I want us to have our own aircraft for the pipeline. The crew loses half a day driving a few kilos of spares out to each valve station, and the route needs looking at anyway. What I have in mind is a hydrogen-electric gyroplane that can take off and land vertically, built and looked after by our own workshop, twelve a year. It carries 6.8 kg in a box up to 120 mm deep under the rotor axis, which fixes with four M6 screws on a 100 mm square, plus a day and night camera. I'd like four hours of cruise on one 700 bar fill, and five minutes of hover at a stretch. Ready to fly, it has to stay under 70 kg.

It travels standing up in the van, main blades off, in a bay 2.7 m long, 1.3 m wide and 1.6 m high. We already own the blades: matched pairs for a 3.0 m rotor at 850 rpm, balanced on their pitch axes. Each root is 40 mm wide and sits on two 16 mm cross sleeves, 32 mm apart. The pilots will put it down hard now and then, so a fully loaded landing at 1.8 m/s mustn't bend anything.

People will stand next to it. The motors mustn't start while it's in its travelling state, and one pull must stop them all but leave the flight controls alive. I want the rotor head, or the electronics, swapped in under an hour with hand tools, and the pressure vessels have to come out for inspection. Aim for 80,000 dollars each including everything we buy in, and no more than 10,000 dollars of tooling for the whole aircraft.

## Design

**1. What the brief loads.** I size for 63 kg all up, or 618 N of lift, and for 2 g in a pull-up, or 1,236 N. A 3.0 m disc has 7.07 m², so the ideal hover power is 618 × √(618 / (2 × 1.225 × 7.07)) = 3.7 kW. At about 68 % efficiency that is 5.4 kW, or 61 N m at 850 rpm.

**2. One driven rotor, two propellers that also steer.** The rotor is driven in hover and freewheels in cruise. A tail rotor could hold the 61 N m, but it would be a third thrust motor that idles in cruise. The two cruise propellers stand 1.31 m apart when spread, so 61 / 1.31 = 47 N forward on one and back on the other does the same. Their controllers must reverse.

**3. The rotor motor tilts with the head.** A motor fixed in the mast would need a universal joint under a shaft that tilts 20°. Mounted on the tilting bearing housing, it needs only a spur stage.
- 17 to 102 teeth of module 1.25 give 6:1. The rated 74 N m needs 12.3 N m from the motor, which gives 6,800 W / 534 rad/s = 12.7.
- At the 90 N m peak the teeth carry 90 / 0.06375 = 1.4 kN, about 220 MPa at the root. They are case hardened.
- The wheel hangs 28.5 mm below the lower of two 6005 bearings, 41 mm apart. From the teeth, that bearing sees 1.5 × 69.5 / 41 = 2.5 kN.
- A sprag clutch lets the rotor overrun.
- Two dowels place the drive plate, one in a round hole and one in a slot. Two round holes would not accept the scatter between plate and housing.

**4. Two servos for two tilt axes.** They push the drive plate together for pitch and opposed for roll. At stall, 14 N m on a 36 mm arm is 389 N. Two rods at 64 mm give 50 N m in pitch, and about 30 at 20° aft, where the lever shrinks and the rods lean. At 56 mm they give 44 in roll. If the thrust leans 2° off the shaft at 2 g, pitch needs 1,236 × 0.168 × sin 2° = 7 N m, plus 2.5 for the offset motor. The rating is 14 with the head level but about 8 at 20° aft, so a 2 g pull-up there draws briefly on the peak.

**5. Teetering head with collective pitch.** A rod through the hollow shaft moves a crosshead by 8.2 mm, which turns the grips by 12°. The rated servo gives 1.2 / 0.014 / 2 × 0.0395 = 1.7 N m per blade. A thrust bearing in each grip takes the blade's pull, with a radial bearing on each side for bending. The straps sit on fitted 6 mm bolts, because play there would spoil the blades' track.

**6. Everything ducks under the disc.** With 20° of head tilt and 8° of teeter, less 2° of coning, a blade tip comes down to about 1,145 − 1,500 × sin 26° = 487 mm. A level boom from its 576 mm root would be struck, so the boom dips 8° and bends up behind the disc. To the side, level wings would leave some 305 mm between motor axis and blade line, less than the propeller's 335 mm radius. Drooped 14°, they leave about 405.

**7. Wings fold up by hand.** Spread, the propellers alone span nearly 2 m. Detachable wings would mean unplugging motor leads at every trip. Each wing swings 103° on an 8 mm shoulder screw, and a sprung 6 mm bolt locks both ends. A landing presses the wing's tongue on the fork, not on the bolt: 2 kg × 4.8 g × 0.35 m = 33 N m, or 1.4 kN at 23 mm. A sensor at each tongue keeps the motors off until the wings are spread.

**8. A metal spine, with a pod skin that carries no flight loads.** A 50 × 50 × 2 mm mast stands between two 2 mm side frames. At 2 g and 20° of tilt, the bolt row at 700 mm sees 423 N × 0.3 m = 127 N m, about 23 MPa. A load-bearing shell would be lighter, but it would have to be bonded shut over the cylinders.

**9. Energy.** Two 9.5 litre cylinders hold about 750 g. At half efficiency and 3.8 kW of cruise, 0.75 × 33.3 × 0.5 / 3.8 = 3.3 hours. A third cylinder adds 6 kg and uses up the mass limit. Two 2.2 kW fuel cells cover cruise. Hover takes 8.7 kW, and the 0.71 kWh battery supplies the missing 4.3 kW for about eight minutes at 80 % discharge.

**10. Bows as landing springs.** Two 10 mm bows of 7075 taper from 56 and 52 mm at the crown to 20 at the foot, so that the whole leg works. At 2 m/s, with the rotor carrying the weight, they absorb 63 × 2² / 2 = 126 J. With an estimated 85 mm of travel the ground pushes with 2 × 126 / 0.085 = 3.0 kN, or 4.8 g.

**11. Making twelve a year**
- Carbon lay-up would save mass, but each skin needs its mould and hours of handwork. The cost aim rules it out.
- Large pod shells: ASA, vacuum-formed. They need draw-friendly halves and one tool each.
- Covers, fairings, ducts, cradles and tail skins: sintered PA12 without tools. Bosses and laps come free, but closed hollows need openings.
- Frames, pylon and cheek plates: laser-cut aluminium. Outlines are free, and precise holes follow in a jig.
- Head pieces: 7075, milled or turned; the gear case and servo mount are 6061. Paired bearing seats are bored in one pass.
- Shaft and roll stem: 42CrMo4. Gears: 16MnCr5. Pivot pins: hardened 420.
- Bought: motors, servos, propellers, fuel cells, cylinders, regulator, battery, controllers, camera, bearings and clutch.

**12. Cables and hoses**
- All 700 bar pipework stays in the airframe behind the cylinders, and three reliefs blow off under the tail cone.
- The rotor motor's leads hang in a free bight under the cowl, which pays out as the head tilts. The wing leads have their slack in a loop over each fuel cell.
- The arming plug lies in the contactor's coil circuit. The power board is fed ahead of the contactor, so the controls stay alive.

**13. Assembly and service**
1. Mast, side frames, cross members and boom, then the wing spars.
2. Rails, cradles, empty cylinders, ducts and tail.
3. Shells, camera, bows and skids.
4. Stubs, forks and complete wings.
5. Batteries, then the equipment frame, slid in from the front and held by eight M4 screws.
6. Pylon and tilt servos, then the head, built on the bench and held by eight M5 screws.
7. Fairings and covers, teeter bar, crosshead, and propellers last.

The shells are screwed on and come off again for the cylinders, after the covers, fairings, wings, hinge forks, camera, bows and payload plate.

**14. Check against the brief**
- Payload of 6.8 kg: not yet shown. The rotor needs 61 N m at 63 kg and about 71 at the 70 kg limit, against 74 rated, and that last 4 % rests on an estimated efficiency. Torque is to be measured in a tethered hover at the weighed mass; above the rating, the rotor needs a stronger motor. The four M6 holes are on their 100 mm square.
- Box 120 mm deep: the plate's underside stands 230 mm up, but two M8 heads stand 4.4 mm below it, so the box needs 5 mm spacers. That leaves 140 after 85 mm of travel. To be confirmed in the drop test.
- Under 70 kg: to be weighed. The budget is 48 kg without blades and payload, but my tally for aluminium and nylon is nearer 55. With the payload, that leaves about 1 kg for both blades within the 63 kg design mass, so the drive is to be rechecked at the weighed figure.
- Four hours: missed, at an estimated 3.3 at 63 kg. At the 70 kg limit cruise takes about 3.8 × 70 / 63 = 4.2 kW, and four hours 4 × 4.2 / (33.3 × 0.5) = 1.0 kg of hydrogen, so two cylinders of about 13 litres, some 4.5 kg heavier, in a longer pod, as the batteries start 45 mm ahead of the present ones. Are they wanted, or will 3.3 hours do?
- Five minutes of hover: about eight estimated at 63 kg, and six at 70 kg, where hover takes some 10.2 kW. To be tested at the weighed mass.
- Day and night camera: met, with a bought turret under the nose.
- Van bay: met, at 2.38 × 1.18 m and 1.40 m high at any propeller angle.
- Blade roots: met, with 40 mm between the straps and 16 mm sleeves 32 mm apart.
- Landing at 1.8 m/s: to be drop-tested. I estimate no set at 2 m/s. From about 2.1 the skid bodies reach the spread propellers, and from about 2.3 the bows yield. Rotorcraft gear is proved at 1.5 times the drop height, here 1.8 × √1.5 = 2.2 m/s, so the skid bodies must go; they carry nothing.
- Start lock and one-pull stop: built in, to be tested. But the arming socket sits on the tail cone, 0.9 m inside the edge of the turning disc. It must move to the tail, behind the blades, on longer leads.
- Swap in an hour: to be timed. Leads, hoses and fairings come off first.
- Vessels removable: met, but it is a long job, since wings, bows, shells and battery cradles come off first.
- 80,000 dollars, and 10,000 of tooling: not costed. Bought parts, made parts, labour, shell tools and jigs must be priced before release. Sintering, laser cutting and bought drives serve it.
- Trade-offs: the folded propeller discs overlap and cross the front of the head fairing, so the blades must be parked and tied. The ties are still to be drawn. Blade clearance with all tilts at their ends is an estimated 55 mm, to be checked by hand before the first run.

**15. Not yet in the model that follows**
- Arming socket at the tail: no release without it.
- Skid bodies off: no release without it.
- Ties for the folded propellers: no release without them.
- Larger cylinders in a longer pod: no release until the buyer has chosen between them and 3.3 hours.

design.py (build123d, millimetres) builds the pieces and their assembly, and ends with product, the parts list, where each made piece names the folder of its shop programs. Part 1 of 5:

FILE: design.py
"""Hydrogen-electric vertical take-off gyroplane, in its transport state: wings folded up, main blades off.

x to the right, y aft, z up; the rotor shaft stands over the mast, and the head's pieces count y from there."""
import math
from collections import namedtuple
from functools import cache

from build123d import *


X, Y, Z = Vector(1, 0, 0), Vector(0, 1, 0), Vector(0, 0, 1)
SIDES = (-1, 1)
PITCH = {3: 0.5, 4: 0.7, 5: 0.8, 6: 1, 8: 1.25}
CLEAR = {3: 3.4, 4: 4.5, 5: 5.5, 6: 6.6, 8: 9}
PILOT = 2.3  # for 2.9 tapping screws in PA12
LEAD = 0.5  # lead-in chamfer
EDGE = 0.3  # chamfer of turned edges
BOND = 0.1  # glue line
TIGHT = 0.03  # interference of bushes, and of the wheel on its clutch
SEAM = 0.15  # each panel stops this far short of a seam

# A hole starts at "at" and runs along "way". kind: drill, ream or tap; a blind one ends in the drill's point.
Bore = namedtuple("Bore", "at way d depth kind blind", defaults=("drill", False))


def sin(degrees):
    return math.sin(math.radians(degrees))


def cos(degrees):
    return math.cos(math.radians(degrees))


def around(radius, count, first=0):
    return [(radius * cos(first + 360 * k / count), radius * sin(first + 360 * k / count)) for k in range(count)]


def corners(a, b):
    return [(i * a, j * b) for i in SIDES for j in SIDES]


def facing(point, out):
    return Location(Plane(Vector(point), z_dir=Vector(out)))


def upright(x):
    """Where a flat piece stands fore and aft: its X is the aircraft's y, its Y the aircraft's z."""
    return Location(Plane((x, 0, 0), x_dir=Y, z_dir=X))


# ---------------------------------------------------------------- Pod
NOSE_Y, WIDEST_Y, SWEEP_Y, TAIL_Y = -620, 50, (175, 620), 850
NOSE_Z, POD_TOP, POD_BOTTOM, POD_HALF = 345, 752, 259, 226
PEAR_NOSE, PEAR_MIDDLE, PEAR_Y = (-0.5, 0.1, 0), (-0.32, 0.3, -0.3), 260  # how the section widens toward the belly
BOOM_DROOP, TAIL_R = 8, 42  # the boom dips under the rotor's rearward tilt
BOOM = Plane((0, 125, 576), x_dir=-X, z_dir=(0, cos(BOOM_DROOP), -sin(BOOM_DROOP)))  # at its front end
TAIL_Z = BOOM.origin.Z - (TAIL_Y - BOOM.origin.Y) * sin(BOOM_DROOP) / cos(BOOM_DROOP)
SKIN, LIP, LAP = 1.6, 2.4, 14
DECK = Plane((0, 120, POD_TOP), x_dir=X, z_dir=(0, -sin(31), cos(31)))  # the slanted rim of the white shells
NOSE_SEAM = Plane((0, -597, 433), x_dir=X, z_dir=(0, sin(21), cos(21)))
COWL_BED = Plane((0, 0, 0), x_dir=X, z_dir=(0, -1, 1))  # the cowl fits the powder bed only at this slant
COWL_SEAM, COWL_END, CONE_SEAM = -408, -34, 300  # along the deck
SILLS, SILL_RIB = {"front": (-850, -485), "rear": (-470, -100)}, 8
INLET_W, INLET_Z, INLET_Y, INLET_BARS = 102, (674, 703), -160, 25
SCOOP_Y, SCOOP_Z, SCOOP_L, SCOOP_H = -10, 500, 170, 56
ANTENNA_AT, ANTENNA_STUD = (180, -265), 16
AIR_HOLE, BELLY_INLETS = 25, [(x, y) for x in (48, 84) for y in (-200, -105, -70, -35, 0, 105, 140)]  # cooling air for the fuel cells
OUTLETS = [(432 + 30 * i + 16 * j, 604 - 27 * j) for i in range(4) for j in range(5)]  # y and z, where their exhaust leaves each flank
FITTINGS = {"Arming socket": (22, 10, 640, Z), "Master switch": (22, 6, 680, Z), "Charge socket": (24, 8, 720, Z), "Fill port": (25, 24, 700, X)}  # on the tail cone: diameter, height, y, side
FITTING_STUD, FITTING_PAD, GNSS, GNSS_Y = (ANTENNA_STUD, 14), (30, 6), (50, 16, (9.8, 8)), 545
PIPE_D, VENT_X, VENT_Y = 6, 14, 700  # the three reliefs blow off under the tail cone

# ---------------------------------------------------------------- Frame
MAST, MAST_WALL, MAST_Y, MAST_Z = 50, 2, 60, (312, 860)
FRAME_T = 2
FRAME_X = MAST / 2 + FRAME_T
KEEL_Z, TRAY_Z = 292, 478
MAST_BOLTS = [(MAST_Y, 327), (MAST_Y, 500), *((MAST_Y + s * 13, z) for z in (590, 700) for s in SIDES)]
FRAME_OUTLINE = [(-540, 316), (-340, KEEL_Z), (235, KEEL_Z), (385, 394), (438, 394), (438, 575), (160, 616), (90, 715), (30, 715), (30, TRAY_Z), (-445, TRAY_Z), (-480, 420), (-540, 345)]
FRAME_WINDOWS = [[(-434, 330), (-325, 317), (-325, 410), (-364, 410), (-364, 448), (-434, 448)], [(-300, 332), (-155, 446), (-300, 446)], [(-265, 316), (-154, 316), (-154, 416)], [(-112, 336), (-112, 446), (10, 446)],
                 [(-101, 316), (24, 316), (24, 428)], [(90, 316), (176, 316), (176, 455), (90, 556)], [(90, 582), (128, 548), (128, 626), (90, 626)], [(216, 312), (316, 380), (316, 440), (216, 456)], [(160, 510), (190, 480), (353, 456), (160, 587)], [(205, 586), (406, 453), (406, 558)],
                 [(-522, 339), (-452, 339), (-452, 422)], *([(46, low), (76, low), (76, high), (46, high)] for low, high in ((340, 486), (514, 576), (604, 630), (668, 688)))]
CROSS_W, CROSS_L, CROSS_BASE, CROSS_H, CROSS_BOLT_X, CROSS_SCREW = 146, 30, 12, 30, 60, (8, 22)
FRONT_BOW_Y, REAR_BOW_Y = -300, 412
CROSS_AT = [(FRONT_BOW_Y, KEEL_Z - CROSS_BASE), (MAST_Y, KEEL_Z - CROSS_BASE), (REAR_BOW_Y, 382)]
CROSS_WINDOW = 20
WEB, WEB_AT, WEB_SCREWS, WEB_WINDOWS = (160, 8), (-312, 392), (-66, 0, 56), (24, 28, 5)  # windows: diameter, pitch, count
MAST_SLEEVE = 8
POST_D, SHORT_POST, LONG_POST = 18, 14, 46
PAYLOAD_PLATE, PAYLOAD_SQUARE = (146, 126, 4), 100  # four M6 on a 100 mm square take the payload
COLLAR, COLLAR_SCREW = (36, 12), (13, 5)  # outside, width; where the screw's head bears
BOOM_D, BOOM_WALL, BOOM_BEND_R = 45, 1.5, 200
BOOM_CLAMPS, BOOM_CLAMP_L, BOOM_CLAMP_H, BOOM_CLAMP_BOLT, BOOM_SLIT = (20, 300), 16, 72, 29, 7  # stations along the boom
TAIL_SOCKET_D, TAIL_SOCKET, TAIL_BOLT = 50, (-70, -10), -40  # heights from the tailplane
TANK_D, TANK_L, TANK_X, TANK_Y, TANK_Z, TANK_VALVE, LINER = 176, 564, 122, 304, 380, (36, 50), 2  # the valves point aft
LINER_FREE = 3  # the foam liner before it is clamped; it gives further as the filled cylinder swells
CRADLES, CRADLE_W, CRADLE_WALL, CRADLE_FEET, CRADLE_EAR, SLIT_W, SLIT_ANGLE = {"front": -150, "rear": 180}, 30, (5, 7.5), (306, 446), 21, 5, 50  # the ring is thin below, where the web stiffens it, and thick above
BATTERY, BATTERY_AT, BATTERY_BOLTS, STRAP_W, STRAP_T, STRAP_Y = (78, 190, 65), (72, -400, 342), [(-450, 425), (-350, 425)], 20, 1.2, 45
BATTERY_BACK = 5.5  # the cradle's back bears the pack's overhang; straps and screws lie in channels of it
RAIL, RAIL_T, RAIL_Y, RAIL_L, RAIL_BOLTS, RAIL_BOLT_Z = 20, 2, -287, 258, (-108, 0, 108), 465
TRAY_T, TRAY_Y, TRAY_STEP, TRAY_HALF, TRAY_NOSE, TRAY_RIM = 1.5, (-425, 22), -250, 142, 108, 14
TRAY_SCREWS = [(s * 38, RAIL_Y + y) for s in SIDES for y in (-120, -40, 40, 120)]  # the eight screws of the equipment frame
BOARD, BOARD_R, BOARD_Y, BOARD_HOLES, BOARD_LIFT = (60, 172, 2.4), 3, -335, corners(16, 80), 6.5
BOARD_PLUGS = {"bus": (23, 66), "right servo": (23, 49), "pitch servo": (24, 22), "contactor": (24, 9), "arming": (24, -3), "pickup": (24, -16), "lights": (24, -36), "camera": (24, -55),
               "autopilot": (-24, 59), "left servo": (-23, 33), "valve": (-24, 6), "radio": (-24, -13), "leak": (-24, -34)}
FUEL_CELL_X, FUEL_CELL_Y, FUEL_CELL_R, REGULATOR_AT = 91, 130, 10, (350, 415)
DUCT_WALL, DUCT_PLAY, DUCT_SOCKET, DUCT_FOOT, DUCT_BOLTS = 1.2, 0.4, 12, 3, [(402, 440), (426, 440)]
# Bought units on the equipment frame: width, length, height; where they stand; their tapped holes
UNITS = {"Fuel cell": ((100, 560, 140), [(s * FUEL_CELL_X, FUEL_CELL_Y) for s in SIDES], [(x, y - 180) for x, y in corners(32, 50)]), "Rotor controller": ((56, 120, 36), [(0, -50)], [(0, -48), (0, 48)]), "Autopilot": ((50, 90, 36), [(0, -185)], [(0, -36), (0, 36)]),
         "Battery manager": ((90, 60, 24), [(-92, -215)], [(-36, 0), (36, 0)]), "Radio": ((50, 80, 24), [(-76, -375)], [(0, -30), (0, 30)]), "Contactor": ((52, 40, 52), [(76, -290)], [(-18, 0), (18, 0)]),
         "Fuse block": ((100, 64, 30), [(94, -215)], [(-38, 0), (38, 0)]), "Propeller controller": ((26, 76, 30), [(62, -380), (91, -380)], [(0, -28), (0, 28)])}
CASES = UNITS | {"Regulator": ((50, 60, 44), [], [(0, -20), (0, 20)])}  # the regulator stays in the airframe, between the side frames
LEAK_SENSOR_Z = 690

# ---------------------------------------------------------------- Camera
LENS_FLOOR = 14
CAMERA_Y, CHIN_Z, CHIN_PAD, CAMERA_D, CAMERA_TILT_Z = -520, 286, 2, 66, 226
CHIN_SCREWS, CHIN_BOLTS, CHIN_TOP, CAMERA_SCREWS, CAMERA_LEAD = corners(15, 41), [(-520, 327), (-492, 327)], 336, around(22, 3, 270), (11, 0)
LENSES = {"day": (12, 4, 26), "night": (6, -19, 14), "range": (-3, -11, 4)}  # across, up, diameter

# ---------------------------------------------------------------- Landing gear
BOW_T, FOOT_X, FOOT_Z, FOOT_BOLTS = 10, 452, 4, (12, 28)
BOW_W, BOW_TAPER_X, FOOT_W = {"front": 56, "rear": 52}, 70, 20  # each leg narrows evenly from the crown to the foot
ANKLE_R = 85  # the tightest that the plate can be rolled
BOWS = {"front": (FRONT_BOW_Y, CROSS_AT[0][1] - SHORT_POST, [(420, 55), (ANKLE_R, 35)]), "rear": (REAR_BOW_Y, CROSS_AT[2][1] - LONG_POST, [(150, 45), (1400, 11), (ANKLE_R, 34)])}  # y, top, arcs (radius, angle)
FOOT_PLATE, FOOT_PLATE_SOLE, SADDLE_Z = (56, 72, 2), 40, 260
SKID_W, SKID_H, SKID_WALL, SKID_Y, SKID_NOSE, SKID_TAIL, SKID_PLUG = 20, 65, 1.2, (-338, 450), 72, 100, 56
SKID_X = FOOT_X + BOW_T / 2 + FOOT_PLATE[2] + SKID_W / 2
SPONSON_W, SPONSON_H, SPONSON_WALL, SPONSON_Y, SPONSON_Z, SPONSON_NOSE, SPONSON_PLUG = 60, 80, 1, (-288, 280), 50, 65, 56
HANGER_L, HANGER_GAP, HANGER_LEG, HANGER_IN, HANGER_BOLT, TIE_ROD = 30, 6, 3, 44, 8, (5, 69.5)
HANGER_FACE_SCREW = (11, 68)  # the bright head in the front hanger's face: outboard, height
SPONSON_X = SKID_X + SKID_W / 2 + HANGER_GAP + SPONSON_W / 2
HANGER_Y = (SPONSON_Y[0] + HANGER_IN, SPONSON_Y[1] - HANGER_IN)
PITOT_X, PITOT_Z, PITOT_D, PITOT_Y, PITOT_HOSE_Y = 61, 267, 6, (-385, -336), -323

# ---------------------------------------------------------------- Tail, behind the rotor's disc
TAIL_AT, TAIL_FOIL, TAIL_CENTRE, TAIL_END, TAIL_SPAR_D, TAIL_SPAR_WALL, TAIL_SPARS, SOCKET = (1660, 690), (44, 84, 8.5), 180, 555, 12, 1, (-16, 16), 16
FIN_X, FIN_CANT, THIN = 573, 3, 1.2
FIN_ROWS = [(-188, 8, 36, 60, 5), (-162, 5, 42, 70, 6), (-86, 2, 48, 86, 6.5), (0, 0, 52, 98, 6.5), (86, 6, 48, 86, 6.5), (157, 14, 42, 70, 6.5), (182, 19, 36, 60, 5.5)]  # height, sweep, front, rear, half thickness

# ---------------------------------------------------------------- Wings
HINGE_X, HINGE_Y, HINGE_Z, WING_LEAN, WING_L, FOLD = 248, 82.5, 649, 1, 418, 103  # spread, the wings droop to keep the propellers under the rotor's tilt
SPAR_D, SPAR_WALL, SPAR_Y, SPAR_SOCKET, SPAR_PIN_U = 18, 2, 22.5, 28, -52
FORK_W, FORK_T, FORK_BACK, FORK_WEB, FORK_GAP, FORK_CORNER = 70, 24, -66, -18.5, 39, 5.5
ROOT_W, ROOT_R, ROOT_OUT, ROOT_SHOULDER, TONGUE, TANG, TANG_PINS = 36.8, 13, 15, (-23, 15), (4.5, -28), (11, 64), (32, 54)
HINGE_PIN, HINGE_BUSH = 8, 10
WING_SENSOR, WING_SENSOR_AT, WING_SENSOR_GAP = (4, 27), (8, -7.5), 0.25  # sees the tongue of the spread wing
LATCH_D, LATCH_TIP, LATCH_L, LATCH_KNOB, LATCH_STROKE, LATCH_FLOOR, LATCH_STEM = 6, -7, 35, -33, 7, -62, 5.6
WING_SPAR, WING_SPAR_W = (14, 40, 1.5), (21, WING_L + 18)
WING_FOIL, WING_SKIN_W = (43, 84, 9), (18, 396)
LEAD_Y, LEAD_WAY, PHASE_Y, LIGHT_LEAD_Y = 57, (20, 6), (50, 55.3, 60.6), 65  # the motor's three leads and the light's run side by side behind the spar
STUB_ROWS = [(95, 12, 78, 112, 34), (135, 5, 68, 100, 23), (175, 0.5, 62, 92, 16), (217, 0, 59, 88, 14)]  # x, rise, front, rear, half thickness
BRACKET, BRACKET_FRONT, BRACKET_BOLTS, BRACKET_SCREW = (24, 36), -67.5, [(-10, -9), (10, 9)], 10
MOTOR_PLATE_T, MOTOR_D, RIM_D, RIM_FINS, RIM_SCREWS, RIM_T, BELL_END, ADAPTER = 5, 114, 130, 60, around(61, 3, 60), 8, 58, (44, 70)
MOTOR_TAB = [(14, -50), (17, -74), (19, -74), (29, -46)]  # the pointed lug beside the wing
LIGHT_AT, LIGHT_D, NACELLE, NACELLE_SCREWS = (30, 60), 20, (54, 178), [(-46, 0), (46, 0)]
PROP_D, PROP_PITCH, PROP_HUB, PROP_PILOT, PROP_SCREWS, PROP_WASHER_T = 670, 305, 30, 10, around(16, 6), 3  # six M5 on a 32 mm circle
PROP_ANGLE = {-1: 62, 1: 7}
BLADE_ROWS = [(24, 36, 27), (55, 32, 21), (80, 34, 15), (115, 44, 11), (155, 50, 8.5), (195, 48, 7), (240, 40, 5.4), (285, 30, 4), (318, 22, 2.8), (PROP_D / 2, 12, 1.6)]  # radius, width in the disc's plane, thickness

# ---------------------------------------------------------------- Mast and head fairings: height, half width, front, rear
MAST_ROWS = [(705, 66, 158, 210), (735, 60, 143, 206), (765, 55, 130, 203), (800, 54, 126, 202), (835, 54, 125, 202), (866, 54.5, 126, 202), (884, 60, 131, 202), (895, 71, 142, 202), (901, 82, 150, 202)]
HEAD_ROWS = [(902, 87, 156, 205), (912, 90.5, 161, 208), (932, 93.5, 165, 210), (980, 96, 167, 211), (1040, 98, 167, 211), (1115, 99.5, 167, 211)]
FAIRING_Y, FAIRING_SEAM, HEAD_SEAM, FAIRING_SCREWS, COLLAR_Z = 30, 0, 32, [(-14, 825), (14, 825)], (899, 916)
CAP_TOP, CAP_CROWN, CAP_FALL, CAP_T, CAP_OPENING, CAP_SCREWS = 1111, 19, 46, 2.2, (88, 104, 16), {"front": (73, -56), "rear": (68, 140)}

# ---------------------------------------------------------------- Pylon and gimbal; the pylon's heights from the floor, the gimbal's from its centre
GIMBAL_Z = 1000
PAD_T, PYLON_T = 10, 4
PYLON_X = MAST / 2 + PAD_T
PYLON_BOLTS = [(i, 825 + j) for i, j in corners(13, 22)]
PYLON_OUTLINE = [(-25, 790), (75, 790), (144, 860), (144, 1026), (80, 1026), (80, 862), (-25, 862)]
PYLON_WINDOWS = [(24, 64, (116, 919)), (34, 34, (48, 826))]
ROLL_BLOCK_Y, ROLL_BLOCK_L, ROLL_BLOCK_H, ROLL_SCREWS, ROLL_LIP = 80, 64, 52, corners(23, 18), 3  # the eight screws of the head module
ROLL_FLUTE = (38, 24)  # lightens each side: x, diameter
YOKE_IN, YOKE_ARM, YOKE_H, YOKE_Y = 36.1, 10, 30, (-13, 44, 66)
PIVOT_D, PIVOT_BUSH, PIVOT_PLAY, PIVOT_L, PIVOT_LOCK_X, PIVOT_LOCK = 10, 12, 0.04, 23, 29.5, (4, 40)
SERVO, SERVO_X, SERVO_Y, SERVO_Z, SERVO_OUT, SERVO_TAB, SERVO_ARM, SERVO_ARM_ANGLE, SERVO_BAR = (33, 64, 66), 17, 80, 903, 16, (8, 12, 38), 36, 0, 10
HOUSING, HOUSING_LIP, HOUSING_SCREWS, HOUSING_DOWELS, DOWEL = (70, 57, 56), 3, corners(28, 20), [(-30, -10), (30, 10)], (4, 16)
DOWEL_SLOT_RUN, DOWEL_SLOT_W = 1, DOWEL[0] + 0.03  # in the drive plate, for the housing's second dowel
DRIVE_PLATE_T, LINK_AT, LINK_BALL = 10, (56, 64, -33), (11, 12, 4)
DRIVE_PLATE_Z = -HOUSING[2] / 2 - DRIVE_PLATE_T
MODULE, PINION_TEETH, WHEEL_TEETH, BACKLASH, FACE = 1.25, 17, 102, 0.06, 14
SHIFT = 0.3  # profile shift in modules: outward on the pinion, inward on the wheel
MOTOR_Y = -MODULE * (PINION_TEETH + WHEEL_TEETH) / 2
ROTOR_MOTOR, ROTOR_MOTOR_SCREWS, MOTOR_SHAFT = (88, 85), around(22, 4, 45), 10
SLACK_R, SLACK_AT = 35, (-14, 677)  # a free bight in the motor's leads, under the cowl: y, z
CLUTCH, CLUTCH_Z, KEY = (25, 52, 15), -58, (8, 5, 14)  # sprag clutch CSK25P
PINION_Z, PINION_HUB, PINION_L, PINION_PIN_Z, PINION_BEARING_Z = -32, (18, 10), 27, 5, -68  # the hub is uppermost; under the teeth the shaft runs in a third bearing
MOTOR_PILOT = 25
SHAFT_HOLLOW, HUB_HOLLOW, BUSH_SEAT = 14, 18, 24  # the pitch rod runs through shaft and hub, in a bush at each end
SHAFT_D, SHAFT_BORE, SHAFT_END, SHAFT_NECK, FLANGE_Z, HUB_SCREWS, HUB_SPIGOT = 25, 10, -68, 28, (62, 70), around(18, 6, 30), (20, 4)
HUB_DOWELS, HUB_DOWEL = around(17, 2), (5, 16)
GUARD_R, GUARD_NOSE, GUARD_Z, GUARD_WALL, GUARD_FLOOR, GUARD_SUMP, LID_T = 68.5, 30, -70, 1.6, (-62, -60), 44, 1
GUARD_SCREWS, GUARD_DOWELS, GUARD_BOSSES = [(s * x, y) for x, y in ((33, MOTOR_Y), (34, 63)) for s in SIDES], [(s * 34, -64) for s in SIDES], [(50, 0), (32, MOTOR_Y)]  # bosses: width, y
MOUNT_T, MOUNT_SCREWS = 4, corners(20, 20)
PICKUP_AT = (27.5, 0)
PITCH_SERVO, CRANK_R, CRANK_ANGLE, CRANK_Z, CRANK_PIN = (20, 40, 38), 14, 17, -92, 4
ROD_D, ROD_END, ROD_FOOT, ROD_PIN, SLOT_BLOCK, SLOT_RUN, SLOT_W = 6, 5, 7.5, (2, 3.5), (8, 18, 20), 4, CRANK_PIN + 0.06  # the rod's pin: diameter, depth
BEARINGS = {"6005": (25, 47, 12), "3004": (20, 42, 16), "6904": (20, 37, 9), "51104": (20, 35, 10), "6000": (10, 26, 8), "625": (5, 16, 5)}
LOCKNUTS = {"KM4": (20, 1, 32, 6), "KM5": (25, 1.5, 38, 7)}  # DIN 981: thread, pitch, outside, height
TAB_WASHERS = {"KM4": (1, 26, 36, 4, 1.5), "KM5": (1.25, 32, 42, 5, 2)}  # DIN 5406, MB4 and MB5: thickness, body, over the teeth, the tongue's width and depth
CIRCLIPS = {42: (44.5, 1.75)}  # DIN 472 groove diameter and ring thickness

# ---------------------------------------------------------------- Rotor head
COLUMN_D, HUB_FLATS, HUB_FLAT_Z, HUB_TOP, TEETER_Z, UNDERSLING, CONING, TEETER = 44, 41.9, 1120, 1184, 1168, 15, 2, 8
ANCHOR, ANCHOR_R, ANCHOR_LIP, ANCHOR_SCREWS = (44, 46, 50), 49, 3, [(r, s * 18) for r in (-17, 0, 17) for s in SIDES]
GRIP_RING, GRIP_SPACER, GRIP_WASHER = 5, 12, (42, 24, 1.5)
CHEEK_T, STOP_D, STOP_DROP = 4, 12, 34
STOP_Y = (COLUMN_D / 2 + STOP_D / 2 + STOP_DROP * sin(TEETER)) / cos(TEETER)
GRIP_D, GRIP_R, GRIP_FLATS, GRIP_STEP, GRIP_BOLTS, HORN_FLAT, HORN_FIT, HORN_SCREWS = 56, (43, 100.6, 123, 163), 40, 6, [(133, -5), (153, -5)], 23, 0.02, (106, 118)
BLADE_STRAP_T, BLADE_BOLTS, BLADE_SLEEVE_D = 2.5, [(137, 17), (169, 17)], 16
BLADE_BOLT_D, BLADE_BOLT_THREAD, BLADE_BOLT_HEAD, BLADE_BOLT_KEY, BLADE_WASHER = 6, 10, (10, 6), 5, (12, 6.4, 1.6)  # fitted bolts in reamed holes
BLADE_STRAP = [(124, -14), (163, -14), (181, 6), (181, 30), (159, 47), (143, 47), (124, 28)]
HORN_X, HORN_T, HORN_H, PITCH_BALL, PITCH_LINK, BLADE_PITCH = 30, 5, 12, (8, 9, 3), 28, 12
PITCH_BALL_X = HORN_X + HORN_T + PITCH_BALL[1] / 2
CROSSHEAD_SEAT = BEARINGS["625"][1] - 0.01  # N7
CROSSHEAD_Z, CROSSHEAD_W, CROSSHEAD_BOSS, GUIDE_X, GUIDE_PIN = (1196, 1205), 14, 30, 15, (4, 45, 25)
RETAINER, RETAINER_SCREWS = (20, 31, 2), around(11.5, 2, 90)
COLLECTIVE = round(PITCH_BALL_X * sin(BLADE_PITCH), 1)


# ================================================================ Features that many pieces use
def block(x0, x1, y0, y1, z0, z1, mode=Mode.ADD, on=Plane.XY):
    add(room(x0, x1, y0, y1, z0, z1, on), mode=mode)


def room(x0=-1500, x1=1500, y0=-1500, y1=1500, z0=-1500, z1=1500, on=Plane.XY):
    (x0, x1), (y0, y1), (z0, z1) = sorted((x0, x1)), sorted((y0, y1)), sorted((z0, z1))
    return Solid.make_box(x1 - x0, y1 - y0, z1 - z0, Plane(on.from_local_coords((x0, y0, z0)), x_dir=on.x_dir, z_dir=on.z_dir))


def peg(start, way, d, length):
    return Solid.make_cylinder(d / 2, length, Plane(Vector(start), z_dir=Vector(way)))


def drilled_depth(hole):
    """How deep the drill's full diameter goes: on under a blind thread."""
    return hole.depth + (3.5 * PITCH[hole.d] if hole.blind and hole.kind == "tap" else 0)


def drill_size(hole):
    return round(hole.d - PITCH[hole.d], 1) if hole.kind == "tap" else round(hole.d - (0.2 if hole.d <= 13 else 0.5), 1) if hole.kind == "ream" else hole.d


def drill(holes):
    cutters = []
    for hole in holes:
        at, way = Vector(hole.at), Vector(hole.way).normalized()
        tools = [peg(at - way * 2, way, hole.d, hole.depth + (2 if hole.blind else 4))]
        if hole.blind:
            d, deep = drill_size(hole), drilled_depth(hole)
            tools += [peg(at, way, d, deep)] * (deep > hole.depth) + [Solid.make_cone(d / 2, 0, 0.3 * d, Plane(at + way * deep, z_dir=way))]
        cutters.append(tools[0].fuse(*tools[1:]) if tools[1:] else tools[0])
    if cutters:
        add(cutters, mode=Mode.SUBTRACT)


def down(points, z, d, depth, kind="drill", blind=False):
    return [Bore((x, y, z), -Z, d, depth, kind, blind) for x, y in points]


def polygon(points, radius=0, on=Plane.XY):
    with BuildSketch(on) as sketch:
        Polygon(*(points if sum(a[0] * b[1] - b[0] * a[1] for a, b in zip(points, [*points[1:], points[0]])) > 0 else points[::-1]), align=None)
        if radius:
            fillet(sketch.vertices(), radius)
    return sketch.sketch


def turned(outside, bore=0, lead=LEAD):
    """Revolves an outline of (radius, z), rising in z, round a plain bore with lead-ins."""
    (_, low), (_, high), r = outside[0], outside[-1], bore / 2
    inside = [(r + lead, high), (r, high - lead), (r, low + lead), (r + lead, low)] if bore and lead else [(r, high), (r, low)]
    revolve(polygon([*outside, *(p for p in inside if p not in outside)], on=Plane.XZ), Axis.Z)


def barrel(d, length, lead=EDGE):
    return [(d / 2 - lead, 0), (d / 2, lead), (d / 2, length - lead), (d / 2 - lead, length)]


def teardrop(front, rear, half, full=(2, 2.2), at=(0, 0, 0), on=Plane.XY):
    """A streamlined outline, thickest at "at": round toward -Y, drawn out toward +Y. The higher "full", the longer it stays thick."""
    points = []
    for k in range(28):
        c, s = cos(k * 360 / 28), sin(k * 360 / 28)
        across = math.copysign(half * max(1 - abs(c) ** full[c < 0], 0) ** (0.5 if c > 0 else 0.7), s)
        points.append(on.from_local_coords(Vector(at) + (across, -c * (front if c > 0 else rear), 0)))
    return Wire([Edge.make_spline(points, periodic=True, parameters=list(range(29)))])


def flat(outline, thickness, holes, radius=3):
    """A plate cut from sheet."""
    with BuildPart() as plate:
        extrude(polygon(outline, radius), thickness)
        drill(holes)
    return plate.part


def rectangle(width, length, at=(0, 0)):
    return [(at[0] + i * width / 2, at[1] + j * length / 2) for i, j in ((-1, -1), (1, -1), (1, 1), (-1, 1))]


def tube(d, wall, length, holes=()):
    with BuildPart() as piece:
        with BuildSketch():
            Circle(d / 2)
            Circle(d / 2 - wall, mode=Mode.SUBTRACT)
        extrude(amount=length)
        drill(holes)
    return piece.part


def box_tube(w, h, wall, z0, z1, holes=()):
    with BuildPart() as piece:
        with BuildSketch(Plane.XY.offset(z0)):
            Rectangle(w, h)
            Rectangle(w - 2 * wall, h - 2 * wall, mode=Mode.SUBTRACT)
        extrude(amount=z1 - z0)
        drill(holes)
    return piece.part


def mirrored(shape):
    with BuildPart() as left:
        add(shape)
        mirror(about=Plane.YZ, mode=Mode.REPLACE)
    return left.part


# ================================================================ The pod's skin
def ease(v):
    return (1 - math.cos(2.6 * max(v, 0))) / (1 - math.cos(2.6))


def blend(y, start, end):
    """Runs smoothly from 0 at the start to 1 at the end."""
    v = min(max((y - start) / (end - start), 0), 1)
    return v * v * (3 - 2 * v)


def pod_point(s, turn):
    """s runs from 0 at the nose over 1 at the widest section to 2 at the tail; turn from -90 at the belly to 90 on top."""
    y = NOSE_Y + (WIDEST_Y - NOSE_Y) * (1 - cos(90 * s)) if s < 1 else WIDEST_Y + (TAIL_Y - WIDEST_Y) * (s - 1)
    fore, aft = max(WIDEST_Y - y, 0) / (WIDEST_Y - NOSE_Y), max(y - WIDEST_Y, 0) / (TAIL_Y - WIDEST_Y)
    half = POD_HALF * math.sqrt(1 - fore ** 1.9) - (POD_HALF - TAIL_R) * ease(aft ** 1.3)
    top = NOSE_Z + (POD_TOP - NOSE_Z) * math.sqrt(1 - fore ** 1.65) - (POD_TOP - TAIL_Z - TAIL_R) * ease(aft ** 1.8)
    low = NOSE_Z - (NOSE_Z - POD_BOTTOM) * math.sqrt(1 - fore ** 2.2) + (TAIL_Z - TAIL_R - POD_BOTTOM) * blend(y, *SWEEP_Y)
    pear = sum((m + (n - m) * blend(y, PEAR_Y, NOSE_Y)) * sin(turn) ** (k + 1) for k, (n, m) in enumerate(zip(PEAR_NOSE, PEAR_MIDDLE)))
    return Vector(half * cos(turn) * (1 + pear * (1 - ease(aft) ** 2)), y, (top + low) / 2 + (top - low) / 2 * sin(turn))


@cache
def pod(inset=0):
    """The whole pod as one solid, its surface moved inward by inset."""
    stations, sections = [0.02, 0.05, 0.09, 0.14, *(0.2 + 0.8 * k / 11 for k in range(12)), *(1 + k / 12 for k in range(1, 13))], []
    for s in stations:
        points = []
        for turn in (-90 + 180 * k / 16 for k in range(17)):
            out = (pod_point(s + 1e-4, turn) - pod_point(s - 1e-4, turn)).cross(pod_point(s, turn + 0.01) - pod_point(s, turn - 0.01)).normalized()
            points.append(pod_point(s, turn) - out * inset)
        if s in (stations[0], stations[-1]):
            end = points[8].Y if s < 1 else TAIL_Y + inset / 4
            points = [Vector(p.X, end, p.Z) for p in points]
        points[0].X = points[-1].X = 0
        ways = [X * (8 * points[1].X - points[2].X) / 6, X * (points[-3].X - 8 * points[-2].X) / 6]
        right = Edge.make_spline(points, ways, parameters=list(range(17)), scale=False)
        sections.append(Wire([right, right.mirror(Plane.YZ)]))
    return Solid.make_loft(sections)


def seat(body, start, way):
    """Where a ray from inside leaves the body; Z is the outward normal."""
    hits = [hit for face in body.faces() for hit in face.find_intersection_points(Axis(start, way))]
    point, normal = max(hits, key=lambda hit: hit[0].dot(Vector(way)))
    return Plane(point, z_dir=normal * math.copysign(1, normal.dot(Vector(way))))


def both(seats):
    """These seats on the right, and their mirror images on the left."""
    return [Plane((s * p.origin.X, p.origin.Y, p.origin.Z), z_dir=(s * p.z_dir.X, p.z_dir.Y, p.z_dir.Z)) for s in SIDES for p in seats]


def on_deck(along, above):
    return seat(pod(), DECK.from_local_coords((0, along, above)), X)


@cache
def seats():
    """Screws and fittings on the right half of the pod."""
    across = lambda x, plane, along, above, way: seat(pod(), plane.from_local_coords((x, along, above)), way)
    return {"nose cap": [on_deck(u, 7) for u in (-805, -745)], "hatch side": [on_deck(u, 7) for u in (-640, -540, -435)], "cowl": [on_deck(u, 7) for u in (-375, -180)],
            "hatch front": [across(78, NOSE_SEAM, 100, 7, -NOSE_SEAM.y_dir)], "hatch middle": [across(0.01, NOSE_SEAM, 100, 7, -NOSE_SEAM.y_dir)], "hatch rear": [across(84, DECK, COWL_SEAM - 7, 0, DECK.z_dir)],
            "cone": [on_deck(CONE_SEAM - 7, n) for n in (-275, -390, -510)],
            **{where: [seat(pod(), (70, y, TANK_Z), -Z), seat(pod(), (0, y, TANK_Z - 14), X)] for where, y in CRADLES.items()},
            "antenna": [seat(pod(), (*ANTENNA_AT, TANK_Z), -Z)], "vents": [seat(pod(), (0, SCOOP_Y + y, SCOOP_Z), X) for y in (40, 70, 100)]}


def panel(region, outer=0, inner=SKIN):
    return (pod(outer) & region) - pod(inner)


def lap(whole, covered):
    """A lip that grows from the inside of a panel and runs on under its neighbour."""
    return panel(whole, SKIN / 2, SKIN + BOND + LIP) - (covered - pod(SKIN + BOND))


def bosses(places, hole, d=8, length=7):
    """Screw bosses behind a lip, square to the skin."""
    add([peg(p.origin - p.z_dir * (SKIN + 1), -p.z_dir, d, length) for p in places])
    add([peg(p.origin, -p.z_dir, hole, SKIN + length + 3) for p in places], mode=Mode.SUBTRACT)


def screw_holes(places, d=CLEAR[3]):
    return [Bore(p.origin, -p.z_dir, d, SKIN) for p in places]


@cache
def shell_holes():
    """All holes of the right shell, in the deck's frame; each is drilled square to the skin."""
    spot = seats()
    holes = screw_holes([*spot["cone"], *spot["front"], *spot["rear"]]) + screw_holes(spot["antenna"], ANTENNA_STUD + 0.5) + screw_holes(spot["vents"] + [seat(pod(), (x, y, TANK_Z), -Z) for x, y in BELLY_INLETS], AIR_HOLE)
    holes += screw_holes([seat(pod(), (0, HINGE_Y + s * SPAR_Y, HINGE_Z), X) for s in SIDES], 28) + screw_holes([seat(pod(), (0, y, z), X) for y, z in [(HINGE_Y + LEAD_Y, HINGE_Z), *OUTLETS]], AIR_HOLE)
    holes += [h for (y, z), d in zip(CROSS_AT, (25, 22, 25)) for h in screw_holes([seat(pod(), (CROSS_BOLT_X, y, z + 20), -Z)], d)]
    holes += screw_holes([seat(pod(), (x, CAMERA_Y + y, CHIN_TOP), -Z) for x, y in CHIN_SCREWS if x > 0], 6) + screw_holes([seat(pod(), (x, y, CHIN_TOP), -Z) for x, y in ((CAMERA_LEAD[0], CAMERA_Y), (PITOT_X, PITOT_HOSE_Y))], 10)
    return [h._replace(at=DECK.to_local_coords(h.at), way=DECK.to_local_coords(DECK.origin + h.way)) for h in holes]


@cache
def make_right_shell():
    with BuildPart() as shell:
        add(DECK.to_local_coords(panel(room(x0=SEAM, y1=CONE_SEAM - SEAM, z1=-SEAM, on=DECK))))
        drill(shell_holes())
    return shell.part


def make_left_shell():
    return mirrored(make_right_shell())


@cache
def make_right_sill(where):
    """Bonded inside the shell's rim; the yellow covers are screwed to its upper half"""
    start, end = SILLS[where]
    with BuildPart() as sill:
        add(panel(room(x0=32, y0=start, y1=end, z0=-LAP, z1=LAP, on=DECK), SKIN + BOND, SKIN + BOND + LIP))
        add((pod(SKIN + 1) & room(x0=33, y0=start + 1, y1=end - 1, z0=-2, z1=2, on=DECK)) - pod(SKIN + 1).translate(DECK.y_dir * (5 if where == "front" else -5) - X * SILL_RIB))
        bosses([p for key in ("nose cap", "hatch side", "cowl") for p in seats()[key] if start < DECK.to_local_coords(p.origin).Y < end], 4)
    return sill.part


def make_left_sill(where):
    return mirrored(make_right_sill(where))


def make_nose_cap():
    above = room(z0=SEAM, on=DECK)
    with BuildPart() as cap:
        add(panel(above & room(z1=-SEAM, on=NOSE_SEAM)))
        add(lap(room(z0=LAP + 4, on=DECK) & room(z0=-8, z1=LAP, on=NOSE_SEAM), room(y1=200, z0=-SEAM, z1=LAP + 1, on=NOSE_SEAM)))
        bosses(both(seats()["hatch front"]) + seats()["hatch middle"], 4)
        drill(screw_holes(both(seats()["nose cap"])))
    return cap.part


def make_hatch():
    spot = seats()
    with BuildPart() as hatch:
        add(panel(room(y1=COWL_SEAM - SEAM, z0=SEAM, on=DECK) & room(z0=SEAM, on=NOSE_SEAM)))  # the rear seam runs square to the rim
        drill(screw_holes(both(spot["hatch side"] + spot["hatch front"] + spot["hatch rear"]) + spot["hatch middle"]))
    return hatch.part


def make_cowl():
    low, high = INLET_Z
    with BuildPart() as cowl:
        add(panel(room(y0=COWL_SEAM + SEAM, y1=COWL_END, z0=SEAM, on=DECK)))
        add(lap(room(y0=COWL_SEAM - LAP, y1=COWL_SEAM + 8, z0=LAP + 4, on=DECK), room(y0=COWL_SEAM - LAP - 1, y1=COWL_SEAM + SEAM, z0=0, on=DECK)))
        add(pod(SKIN * 0.7) & room(-INLET_W / 2 - SKIN, INLET_W / 2 + SKIN, -400, INLET_Y, low - SKIN, high + SKIN))  # inlet duct
        block(-INLET_W / 2, INLET_W / 2, -400, INLET_Y + 1, low, high, Mode.SUBTRACT)
        add(column(tuple(MAST_ROWS), -3 * SEAM).translate(Y * MAST_Y), mode=Mode.SUBTRACT)  # it draws off forward from round the mast fairing
        bosses(both(seats()["hatch rear"]), 4)
        drill(screw_holes(both(seats()["cowl"])))
    with BuildPart() as lying:
        add(COWL_BED.to_local_coords(cowl.part))
    return lying.part


def make_grille():
    w, h = INLET_W - 2 * BOND, INLET_Z[1] - INLET_Z[0] - 2 * BOND
    with BuildPart() as grille:
        with BuildSketch():
            Rectangle(w, h)
            with GridLocations((w - 2) / INLET_BARS, 1, INLET_BARS, 1):
                Rectangle(2.2, h - 3, mode=Mode.SUBTRACT)
        extrude(amount=14)
    return grille.part


@cache
def tail_fittings():
    """The pads on the tail cone; the satellite antenna's is level."""
    pads = {name: seat(pod(), (0.01, y, TAIL_Z), side).offset(1.5) for name, (*_, y, side) in FITTINGS.items()}
    return pads | {"Satellite antenna": Plane((0, GNSS_Y, round(seat(pod(), (0.01, GNSS_Y - GNSS[0] / 2, TAIL_Z), Z).origin.Z) + 3))}


def make_tail_cone():
    """Closes the pod round the boom, and carries what the ground crew switches, charges and fills"""
    gnss, pads, end = tail_fittings()["Satellite antenna"].origin, [tail_fittings()[name] for name in FITTINGS], Vector(0, TAIL_Y, TAIL_Z)
    with BuildPart() as cone:
        add(panel(room(y0=CONE_SEAM + SEAM, on=DECK)))
        add(lap(room(y0=CONE_SEAM - LAP, y1=CONE_SEAM + 8, on=DECK), room(y0=CONE_SEAM - LAP - 1, y1=CONE_SEAM + SEAM, on=DECK)))
        add(pod(SKIN * 0.7) & room(y0=TAIL_Y - 3, y1=TAIL_Y - 0.5))
        add(peg(end - BOOM.z_dir * 8, BOOM.z_dir, BOOM_D + 5, 14))
        add(peg(gnss, -Z, GNSS[0] + 2, 45) - pod(SKIN * 0.7))
        add([peg(p.origin, -p.z_dir, *FITTING_PAD) for p in pads])
        add([peg(end - BOOM.z_dir * 10, BOOM.z_dir, BOOM_D + 0.6, 20), peg(gnss - Z * 2.5, -Z, GNSS[0] - 2, 45)], mode=Mode.SUBTRACT)
        bosses(both(seats()["cone"]), PILOT)
        drill([Bore(gnss, -Z, GNSS[2][0] + 2 * BOND, 3), *(Bore(p.origin, -p.z_dir, FITTING_STUD[0] + 0.4, FITTING_PAD[1]) for p in pads)])
        drill(down([(x, VENT_Y) for x in (-VENT_X, 0, VENT_X)], TAIL_Z - TAIL_R + 4, PIPE_D + 0.4, 4))
    return cone.part


@cache
def make_right_duct():
    """The fuel cell's fan end plugs into it; it leads the hot, wet air and the purged gas to the outlets in the shell"""
    (w, length, h), floor = UNITS["Fuel cell"][0], TRAY_Z + TRAY_T
    end, (first, z), (last, _) = FUEL_CELL_Y + length / 2, *DUCT_BOLTS

    def elbow(grow, mouth):
        inner, outer = FUEL_CELL_X - w / 2 - grow, FUEL_CELL_X + w / 2 + grow
        plan = [(inner, mouth), (outer, mouth), (outer, end + 4 - grow), (POD_HALF, end + 4 - grow), (POD_HALF, 630), (inner + 70, 630), (inner, end + 30)]
        return Solid.extrude(polygon(plan, on=Plane.XY.offset(floor - grow)).face(), Z * (h + 2 * grow)) & room(y1=CONE_SEAM - LAP - 3 + grow, on=DECK)

    with BuildPart() as duct:
        add(pod(SKIN + DUCT_PLAY) & elbow(DUCT_PLAY + DUCT_WALL, end - DUCT_SOCKET))
        block(FRAME_X, FRAME_X + DUCT_FOOT, first - 7, last + 7, z - 8, floor - 3)
        extrude(polygon([(FRAME_X + 1, z - 6), (FUEL_CELL_X + 30, floor - 4), (FUEL_CELL_X + 30, floor - 1), (FRAME_X + 1, floor - 1)], on=Plane.XZ.offset(-(first + last) / 2)), 1.5, both=True)
        add(elbow(DUCT_PLAY, end - DUCT_SOCKET - 1), mode=Mode.SUBTRACT)
        drill([Bore((FRAME_X + DUCT_FOOT, y, z), -X, CLEAR[4], DUCT_FOOT) for y, z in DUCT_BOLTS])
    return duct.part


def make_left_duct():
    return mirrored(make_right_duct())


@cache
def make_right_scoop():
    """Feeds the fuel cell behind it."""
    base = seats()["vents"][1]
    on = Plane(base.origin - Y * 70, x_dir=Y.cross(base.z_dir), z_dir=Y)
    hood = lambda wall: Solid.make_loft([Wire.make_ellipse(SCOOP_H / 2 * wide - wall, 27 * high - wall, Plane(on.origin + Y * y - base.z_dir * 10, x_dir=on.x_dir, z_dir=Y)) for y, wide, high in ((-wall, 1.1, 1), (SCOOP_L * 0.5, 1.1, 0.9), (SCOOP_L - 4 * wall, 0.75, 0.25))])
    with BuildPart() as scoop:
        add(hood(0))
        add([hood(SKIN), pod(-BOND), room(y0=SCOOP_Y + SCOOP_L - 11)], mode=Mode.SUBTRACT)
    return scoop.part


def make_left_scoop():
    return mirrored(make_right_scoop())


def make_saddle():
    """Fairs the front bow into the belly and carries the two airspeed probes. The bow and its posts hold it, so that the shells stay free."""
    (y, top, _), half = BOWS["front"], BOW_W["front"] / 2 + 0.5
    with BuildPart() as saddle:
        for wall, mode in ((0, Mode.ADD), (SKIN, Mode.SUBTRACT)):
            loft([polygon(rectangle(w - 2 * wall, l - 2 * wall, (0, y - 4)), 14 - wall, Plane.XY.offset(SADDLE_Z + wall + up)) for w, l, up in ((236, 82, 0), (300, 130, 40))], mode=mode)
        add([peg((s * PITOT_X, PITOT_Y[1], PITOT_Z), -Y, 12, 18) for s in SIDES])
        block(-CROSS_BOLT_X - POST_D, CROSS_BOLT_X + POST_D, y - half - SKIN, y + half + SKIN, SADDLE_Z + 1, top + SKIN)
        block(-FOOT_X, FOOT_X, y - half, y + half, 0, top, Mode.SUBTRACT)
        drill(down([(s * CROSS_BOLT_X, y) for s in SIDES], top + SKIN, POST_D + 0.3, SKIN))
        add(pod(-BOND), mode=Mode.SUBTRACT)
        drill([Bore((s * PITOT_X, PITOT_Y[1], PITOT_Z), -Y, PITOT_D + 2 * BOND, 24) for s in SIDES])
    return saddle.part


def make_chin_block():
    """Between the side frames; the chin plate is screwed to it through the shells"""
    with BuildPart() as chin:
        add(pod(SKIN + BOND) & room(-MAST / 2, MAST / 2, CAMERA_Y - 49, CAMERA_Y + 49, 250, CHIN_TOP))
        add([peg((x, CAMERA_Y + y, CHIN_TOP + 1), -Z, PILOT, 60) for x, y in CHIN_SCREWS] + [peg((CAMERA_LEAD[0], CAMERA_Y + 10, CHIN_TOP + 1), -Z, 14, 14), peg((CAMERA_LEAD[0], CAMERA_Y + 5, CHIN_TOP - 13), -Z, 22, 50)], mode=Mode.SUBTRACT)
        drill([Bore((MAST / 2, y, z), -X, CLEAR[4], MAST) for y, z in CHIN_BOLTS])
        add(pod(SKIN + BOND + LIP) & room(-MAST, MAST, CAMERA_Y - 24, CAMERA_Y + 33, 250, CHIN_BOLTS[0][1] - 6), mode=Mode.SUBTRACT)
    return chin.part


def chin_seat(y):
    """The height at which a chin screw's head bears."""
    return CHIN_Z + (14 if y < 0 else 0)


def make_chin_plate():
    with BuildPart() as plate:
        loft([polygon(rectangle(w, 100, (0, CAMERA_Y)), 18, Plane.XY.offset(z)) for w, z in ((64, CHIN_Z), (80, CHIN_Z + 12), (80, CHIN_Z + 40))], ruled=True)
        add(pod(-BOND), mode=Mode.SUBTRACT)
        drill(down([(x, CAMERA_Y + y) for x, y in CHIN_SCREWS + CAMERA_SCREWS], CHIN_Z + 40, CLEAR[3], 40) + down([(CAMERA_LEAD[0], CAMERA_Y)], CHIN_Z + 40, 10, 40))
        add([peg((x, CAMERA_Y + y, CHIN_Z + 2), Z, 7, 40) for x, y in CAMERA_SCREWS] + [peg((x, CAMERA_Y + y, chin_seat(y)), -Z, 7, 20) for x, y in CHIN_SCREWS if y < 0], mode=Mode.SUBTRACT)
    return plate.part


def make_camera_pad():
    with BuildPart() as pad:
        Cylinder(CAMERA_D / 2 - 2, CHIN_PAD, align=(Align.CENTER, Align.CENTER, Align.MIN))
        drill(down(CAMERA_SCREWS, CHIN_PAD, CLEAR[3], CHIN_PAD) + down([CAMERA_LEAD], CHIN_PAD, 10, CHIN_PAD))
    return pad.part

# ================================================================ Mast and head fairings
@cache
def column(rows, inset=0):
    """A streamlined upright body through rows of height, half width, front and rear."""
    sections = []
    for k, (z, half, front, rear) in enumerate(rows):
        (z0, half0, *_), (z1, half1, *_) = rows[max(k - 1, 0)], rows[min(k + 1, len(rows) - 1)]
        wall = inset * math.hypot(1, (half1 - half0) / (z1 - z0))
        past = 0.5 * (inset > 0) * ((k == len(rows) - 1) - (k == 0))
        sections.append(teardrop(front - wall, rear - 1.5 * wall, half - wall, (2.3, 2.2), (0, FAIRING_Y, z + past)))
    return Solid.make_loft(sections)


def head_body(inset=0):
    return column(tuple(HEAD_ROWS), inset)


def roof_z(x, y):
    """The cap is domed in front and falls away aft, under the rotor's rearward tilt."""
    return CAP_TOP - CAP_CROWN * math.hypot(x / 99, min(y, 0) / 137) ** 3 - max(y, 0) ** 1.6 / CAP_FALL


@cache
def roof(below=0):
    sections = []
    for y in range(-150, 271, 30):
        top = [Vector(x, y, roof_z(x, y) - below) for x in range(-110, 111, 22)]
        feet = [top[-1], Vector(110, y, 850), Vector(-110, y, 850), top[0]]
        sections.append(Wire([Edge.make_spline(top, parameters=list(range(11))), *(Edge.make_line(a, b) for a, b in zip(feet, feet[1:]))]))
    return Solid.make_loft(sections)


def half_of(where, seam):
    return room(y1=seam - SEAM) if where == "front" else room(y0=seam + SEAM)


@cache
def collar_seats(where):
    return both([seat(head_body(), (0, FAIRING_SEAM + (-40 if where == "front" else 120), COLLAR_Z[1] - 6), X)])


def fairing_screw(where):
    return FAIRING_SCREWS[where == "rear"]


def make_mast_fairing(where):
    low, high = COLLAR_Z
    _, half, front, rear = HEAD_ROWS[0]
    outline = lambda inset, z: Face(teardrop(front - inset, rear - 1.5 * inset, half - inset, (2.3, 2.2), (0, FAIRING_Y, z)))
    y, z = fairing_screw(where)
    with BuildPart() as fairing:
        add(column(tuple(MAST_ROWS)) - column(tuple(MAST_ROWS), SKIN))
        add(pod(-2 * BOND).translate(-Y * MAST_Y), mode=Mode.SUBTRACT)
        extrude(outline(3, low) - outline(11, low), 2.5, dir=Z)  # ledge and collar under the head fairing
        extrude(outline(3.5, low + 1) - outline(5.5, low + 1), high - low - 1, dir=Z)
        add([peg(p.origin, -p.z_dir, 8, 11) & head_body(SKIN + BOND) for p in collar_seats(where)])
        add([peg((s * (PYLON_X + PYLON_T), y, z), X * s, 12, 20) & column(tuple(MAST_ROWS), SKIN / 2) for s in SIDES])
        add([peg(p.origin, -p.z_dir, 4, 12) for p in collar_seats(where)] + [peg((s * (PYLON_X + PYLON_T + 6), y, z), X * s, 8.4, 20) for s in SIDES], mode=Mode.SUBTRACT)
        drill([Bore((50, y, z), -X, CLEAR[4], 100)])
        add(half_of(where, FAIRING_SEAM), mode=Mode.INTERSECT)
    return fairing.part


def cap_seats(where):
    x, y = CAP_SCREWS[where]
    return both([seat(roof(), (x, y, GIMBAL_Z), Z)])


def make_head_shell(where):
    with BuildPart() as shell:
        add((head_body() & half_of(where, HEAD_SEAM)) - head_body(SKIN))
        add((head_body(SKIN / 2) & half_of(where, HEAD_SEAM)) - head_body(SKIN + LIP) - roof(CAP_T + 20))  # the rim is thickened
        for p in cap_seats(where):  # lugs for the cap's screws
            side, (x, y, z) = math.copysign(1, p.origin.X), p.origin - p.z_dir * 6
            add(room(x - 6 * side, 120 * side, y - 7, y + 7, z - 9, z + 14) & head_body(SKIN / 2))
        add(roof(CAP_T + BOND), mode=Mode.INTERSECT)
        add([peg(p.origin, -p.z_dir, 4, 11) for p in cap_seats(where)], mode=Mode.SUBTRACT)
        drill(screw_holes(collar_seats(where)))
    return shell.part


def make_head_cap():
    w, length, y = CAP_OPENING
    with BuildPart() as cap:
        add((head_body() & roof()) - roof(CAP_T))
        extrude(polygon(rectangle(w, length, (0, y)), 24, Plane.XY.offset(CAP_TOP - 30)), 40, mode=Mode.SUBTRACT)  # the rotor's tilt; warm air leaves here
        drill(screw_holes(cap_seats("front") + cap_seats("rear")))
    return cap.part


# ================================================================ Frame
def cradle_bolts():
    return [(y + CRADLE_EAR, z) for y in CRADLES.values() for z in CRADLE_FEET]


def cross_screws():
    return [(y + s * CROSS_SCREW[0], z + CROSS_SCREW[1]) for y, z in CROSS_AT for s in SIDES]


def web_screws():
    return [(WEB_AT[0], WEB_AT[1] + up) for up in WEB_SCREWS]


def rail_bolts():
    return [(RAIL_Y + y, RAIL_BOLT_Z) for y in RAIL_BOLTS]


def boom_bolts():
    """Two at each clamp, the upper one across its slit, and one that clocks the boom's front end."""
    spots = [(s * BOOM_CLAMP_BOLT, along) for along in BOOM_CLAMPS for s in SIDES] + [(0, BOOM_CLAMPS[0])]
    return [tuple(BOOM.from_local_coords((0, up, along)))[1:] for up, along in spots]


def regulator_screws():
    return [(REGULATOR_AT[0] + y, REGULATOR_AT[1]) for _, y in CASES["Regulator"][2]]


SIDE_FRAME_HOLES = [*down([*MAST_BOLTS, *cross_screws(), *boom_bolts()], FRAME_T, CLEAR[5], FRAME_T),
                    *down([*cradle_bolts(), *rail_bolts(), *web_screws(), *regulator_screws(), *BATTERY_BOLTS, *DUCT_BOLTS, *CHIN_BOLTS], FRAME_T, CLEAR[4], FRAME_T),
                    *down([(HINGE_Y + s * SPAR_Y, HINGE_Z) for s in SIDES], FRAME_T, SPAR_D, FRAME_T, "ream")]


def make_side_frame():
    with BuildPart() as frame:
        extrude(polygon(FRAME_OUTLINE, 6), FRAME_T)
        for window in FRAME_WINDOWS:
            extrude(polygon(window, 6), FRAME_T, mode=Mode.SUBTRACT)
        drill(SIDE_FRAME_HOLES)
    return frame.part


MAST_HOLES = [*(Bore((MAST / 2, y - MAST_Y, z - MAST_Z[0]), -X, d, MAST) for spots, d in ((MAST_BOLTS, MAST_SLEEVE + 0.2), ([(MAST_Y + y, z) for y, z in PYLON_BOLTS], CLEAR[5])) for y, z in spots), Bore((MAST / 2, HINGE_Y - SPAR_Y - MAST_Y, HINGE_Z - MAST_Z[0]), -X, SPAR_D + 0.5, MAST)]


def make_mast():
    return box_tube(MAST, MAST, MAST_WALL, 0, MAST_Z[1] - MAST_Z[0], MAST_HOLES)


CROSS_HOLES = [*down([(s * CROSS_BOLT_X, 0) for s in SIDES], CROSS_BASE, 8, CROSS_BASE, "tap"), *(Bore((i * MAST / 2, j * CROSS_SCREW[0], CROSS_SCREW[1]), X * -i, 5, 11, "tap", True) for i, j in corners(1, 1))]
CROSS_WINDOWS = down([(0, 0)], CROSS_H, CROSS_WINDOW, CROSS_H)


def make_cross_member():
    """Spaces the side frames and takes a bow or the payload plate."""
    with BuildPart() as member:
        extrude(polygon(rectangle(CROSS_W, CROSS_L), 8), CROSS_BASE)
        block(-MAST / 2, MAST / 2, -CROSS_L / 2, CROSS_L / 2, CROSS_BASE, CROSS_H)
        drill(CROSS_HOLES + CROSS_WINDOWS)
    return member.part


WEB_HOLES = [*down([(0, (k - WEB_WINDOWS[2] // 2) * WEB_WINDOWS[1]) for k in range(WEB_WINDOWS[2])], WEB[1] / 2, WEB_WINDOWS[0], WEB[1]), *(Bore((s * MAST / 2, y, 0), X * -s, 4, 9, "tap", True) for s in SIDES for y in WEB_SCREWS)]


def make_frame_web():
    """Stands between the side frames over the front bow, and keeps them from swaying."""
    with BuildPart() as web:
        Box(MAST, *WEB)
        drill(WEB_HOLES)
    return web.part


def sleeve(d, bore, length, nose=EDGE):
    with BuildPart() as piece:
        turned(barrel(d, length)[:2] + barrel(d, length, nose)[2:], bore, EDGE)
    return piece.part


# Turned sleeves: outside, bore, length, and a larger chamfer at the top
SLEEVES = {"Short post": (POST_D, 8.5, SHORT_POST), "Long post": (POST_D, 8.5, LONG_POST), "Stem collar": (26, 20.1, ROLL_BLOCK_Y + ROLL_LIP - YOKE_Y[2]), "Stem inner spacer": (25, 20.1, 25), "Stem outer spacer": (41.9, 37, 25), "Stem nut spacer": (25, 20.1, 5),
           "Shaft inner spacer": (30, 25.1, 29), "Shaft outer spacer": (46.9, 42, 29), "Clutch spacer": (30, 25.1, 15), "Grip inner spacer": (30, 20.1, GRIP_RING, 2.5), "Grip outer spacer": (36.9, 26, GRIP_SPACER),
           "Blade sleeve": (BLADE_SLEEVE_D, BLADE_BOLT_D, GRIP_FLATS), "Teeter stop": (STOP_D, 5.2, ANCHOR[0])}


def make_sleeve(name):
    return sleeve(*SLEEVES[name])


PAYLOAD_HOLES = down([(s * CROSS_BOLT_X, 0) for s in SIDES], PAYLOAD_PLATE[2], CLEAR[8], PAYLOAD_PLATE[2]) + down(corners(PAYLOAD_SQUARE / 2, PAYLOAD_SQUARE / 2), PAYLOAD_PLATE[2], CLEAR[6], PAYLOAD_PLATE[2])
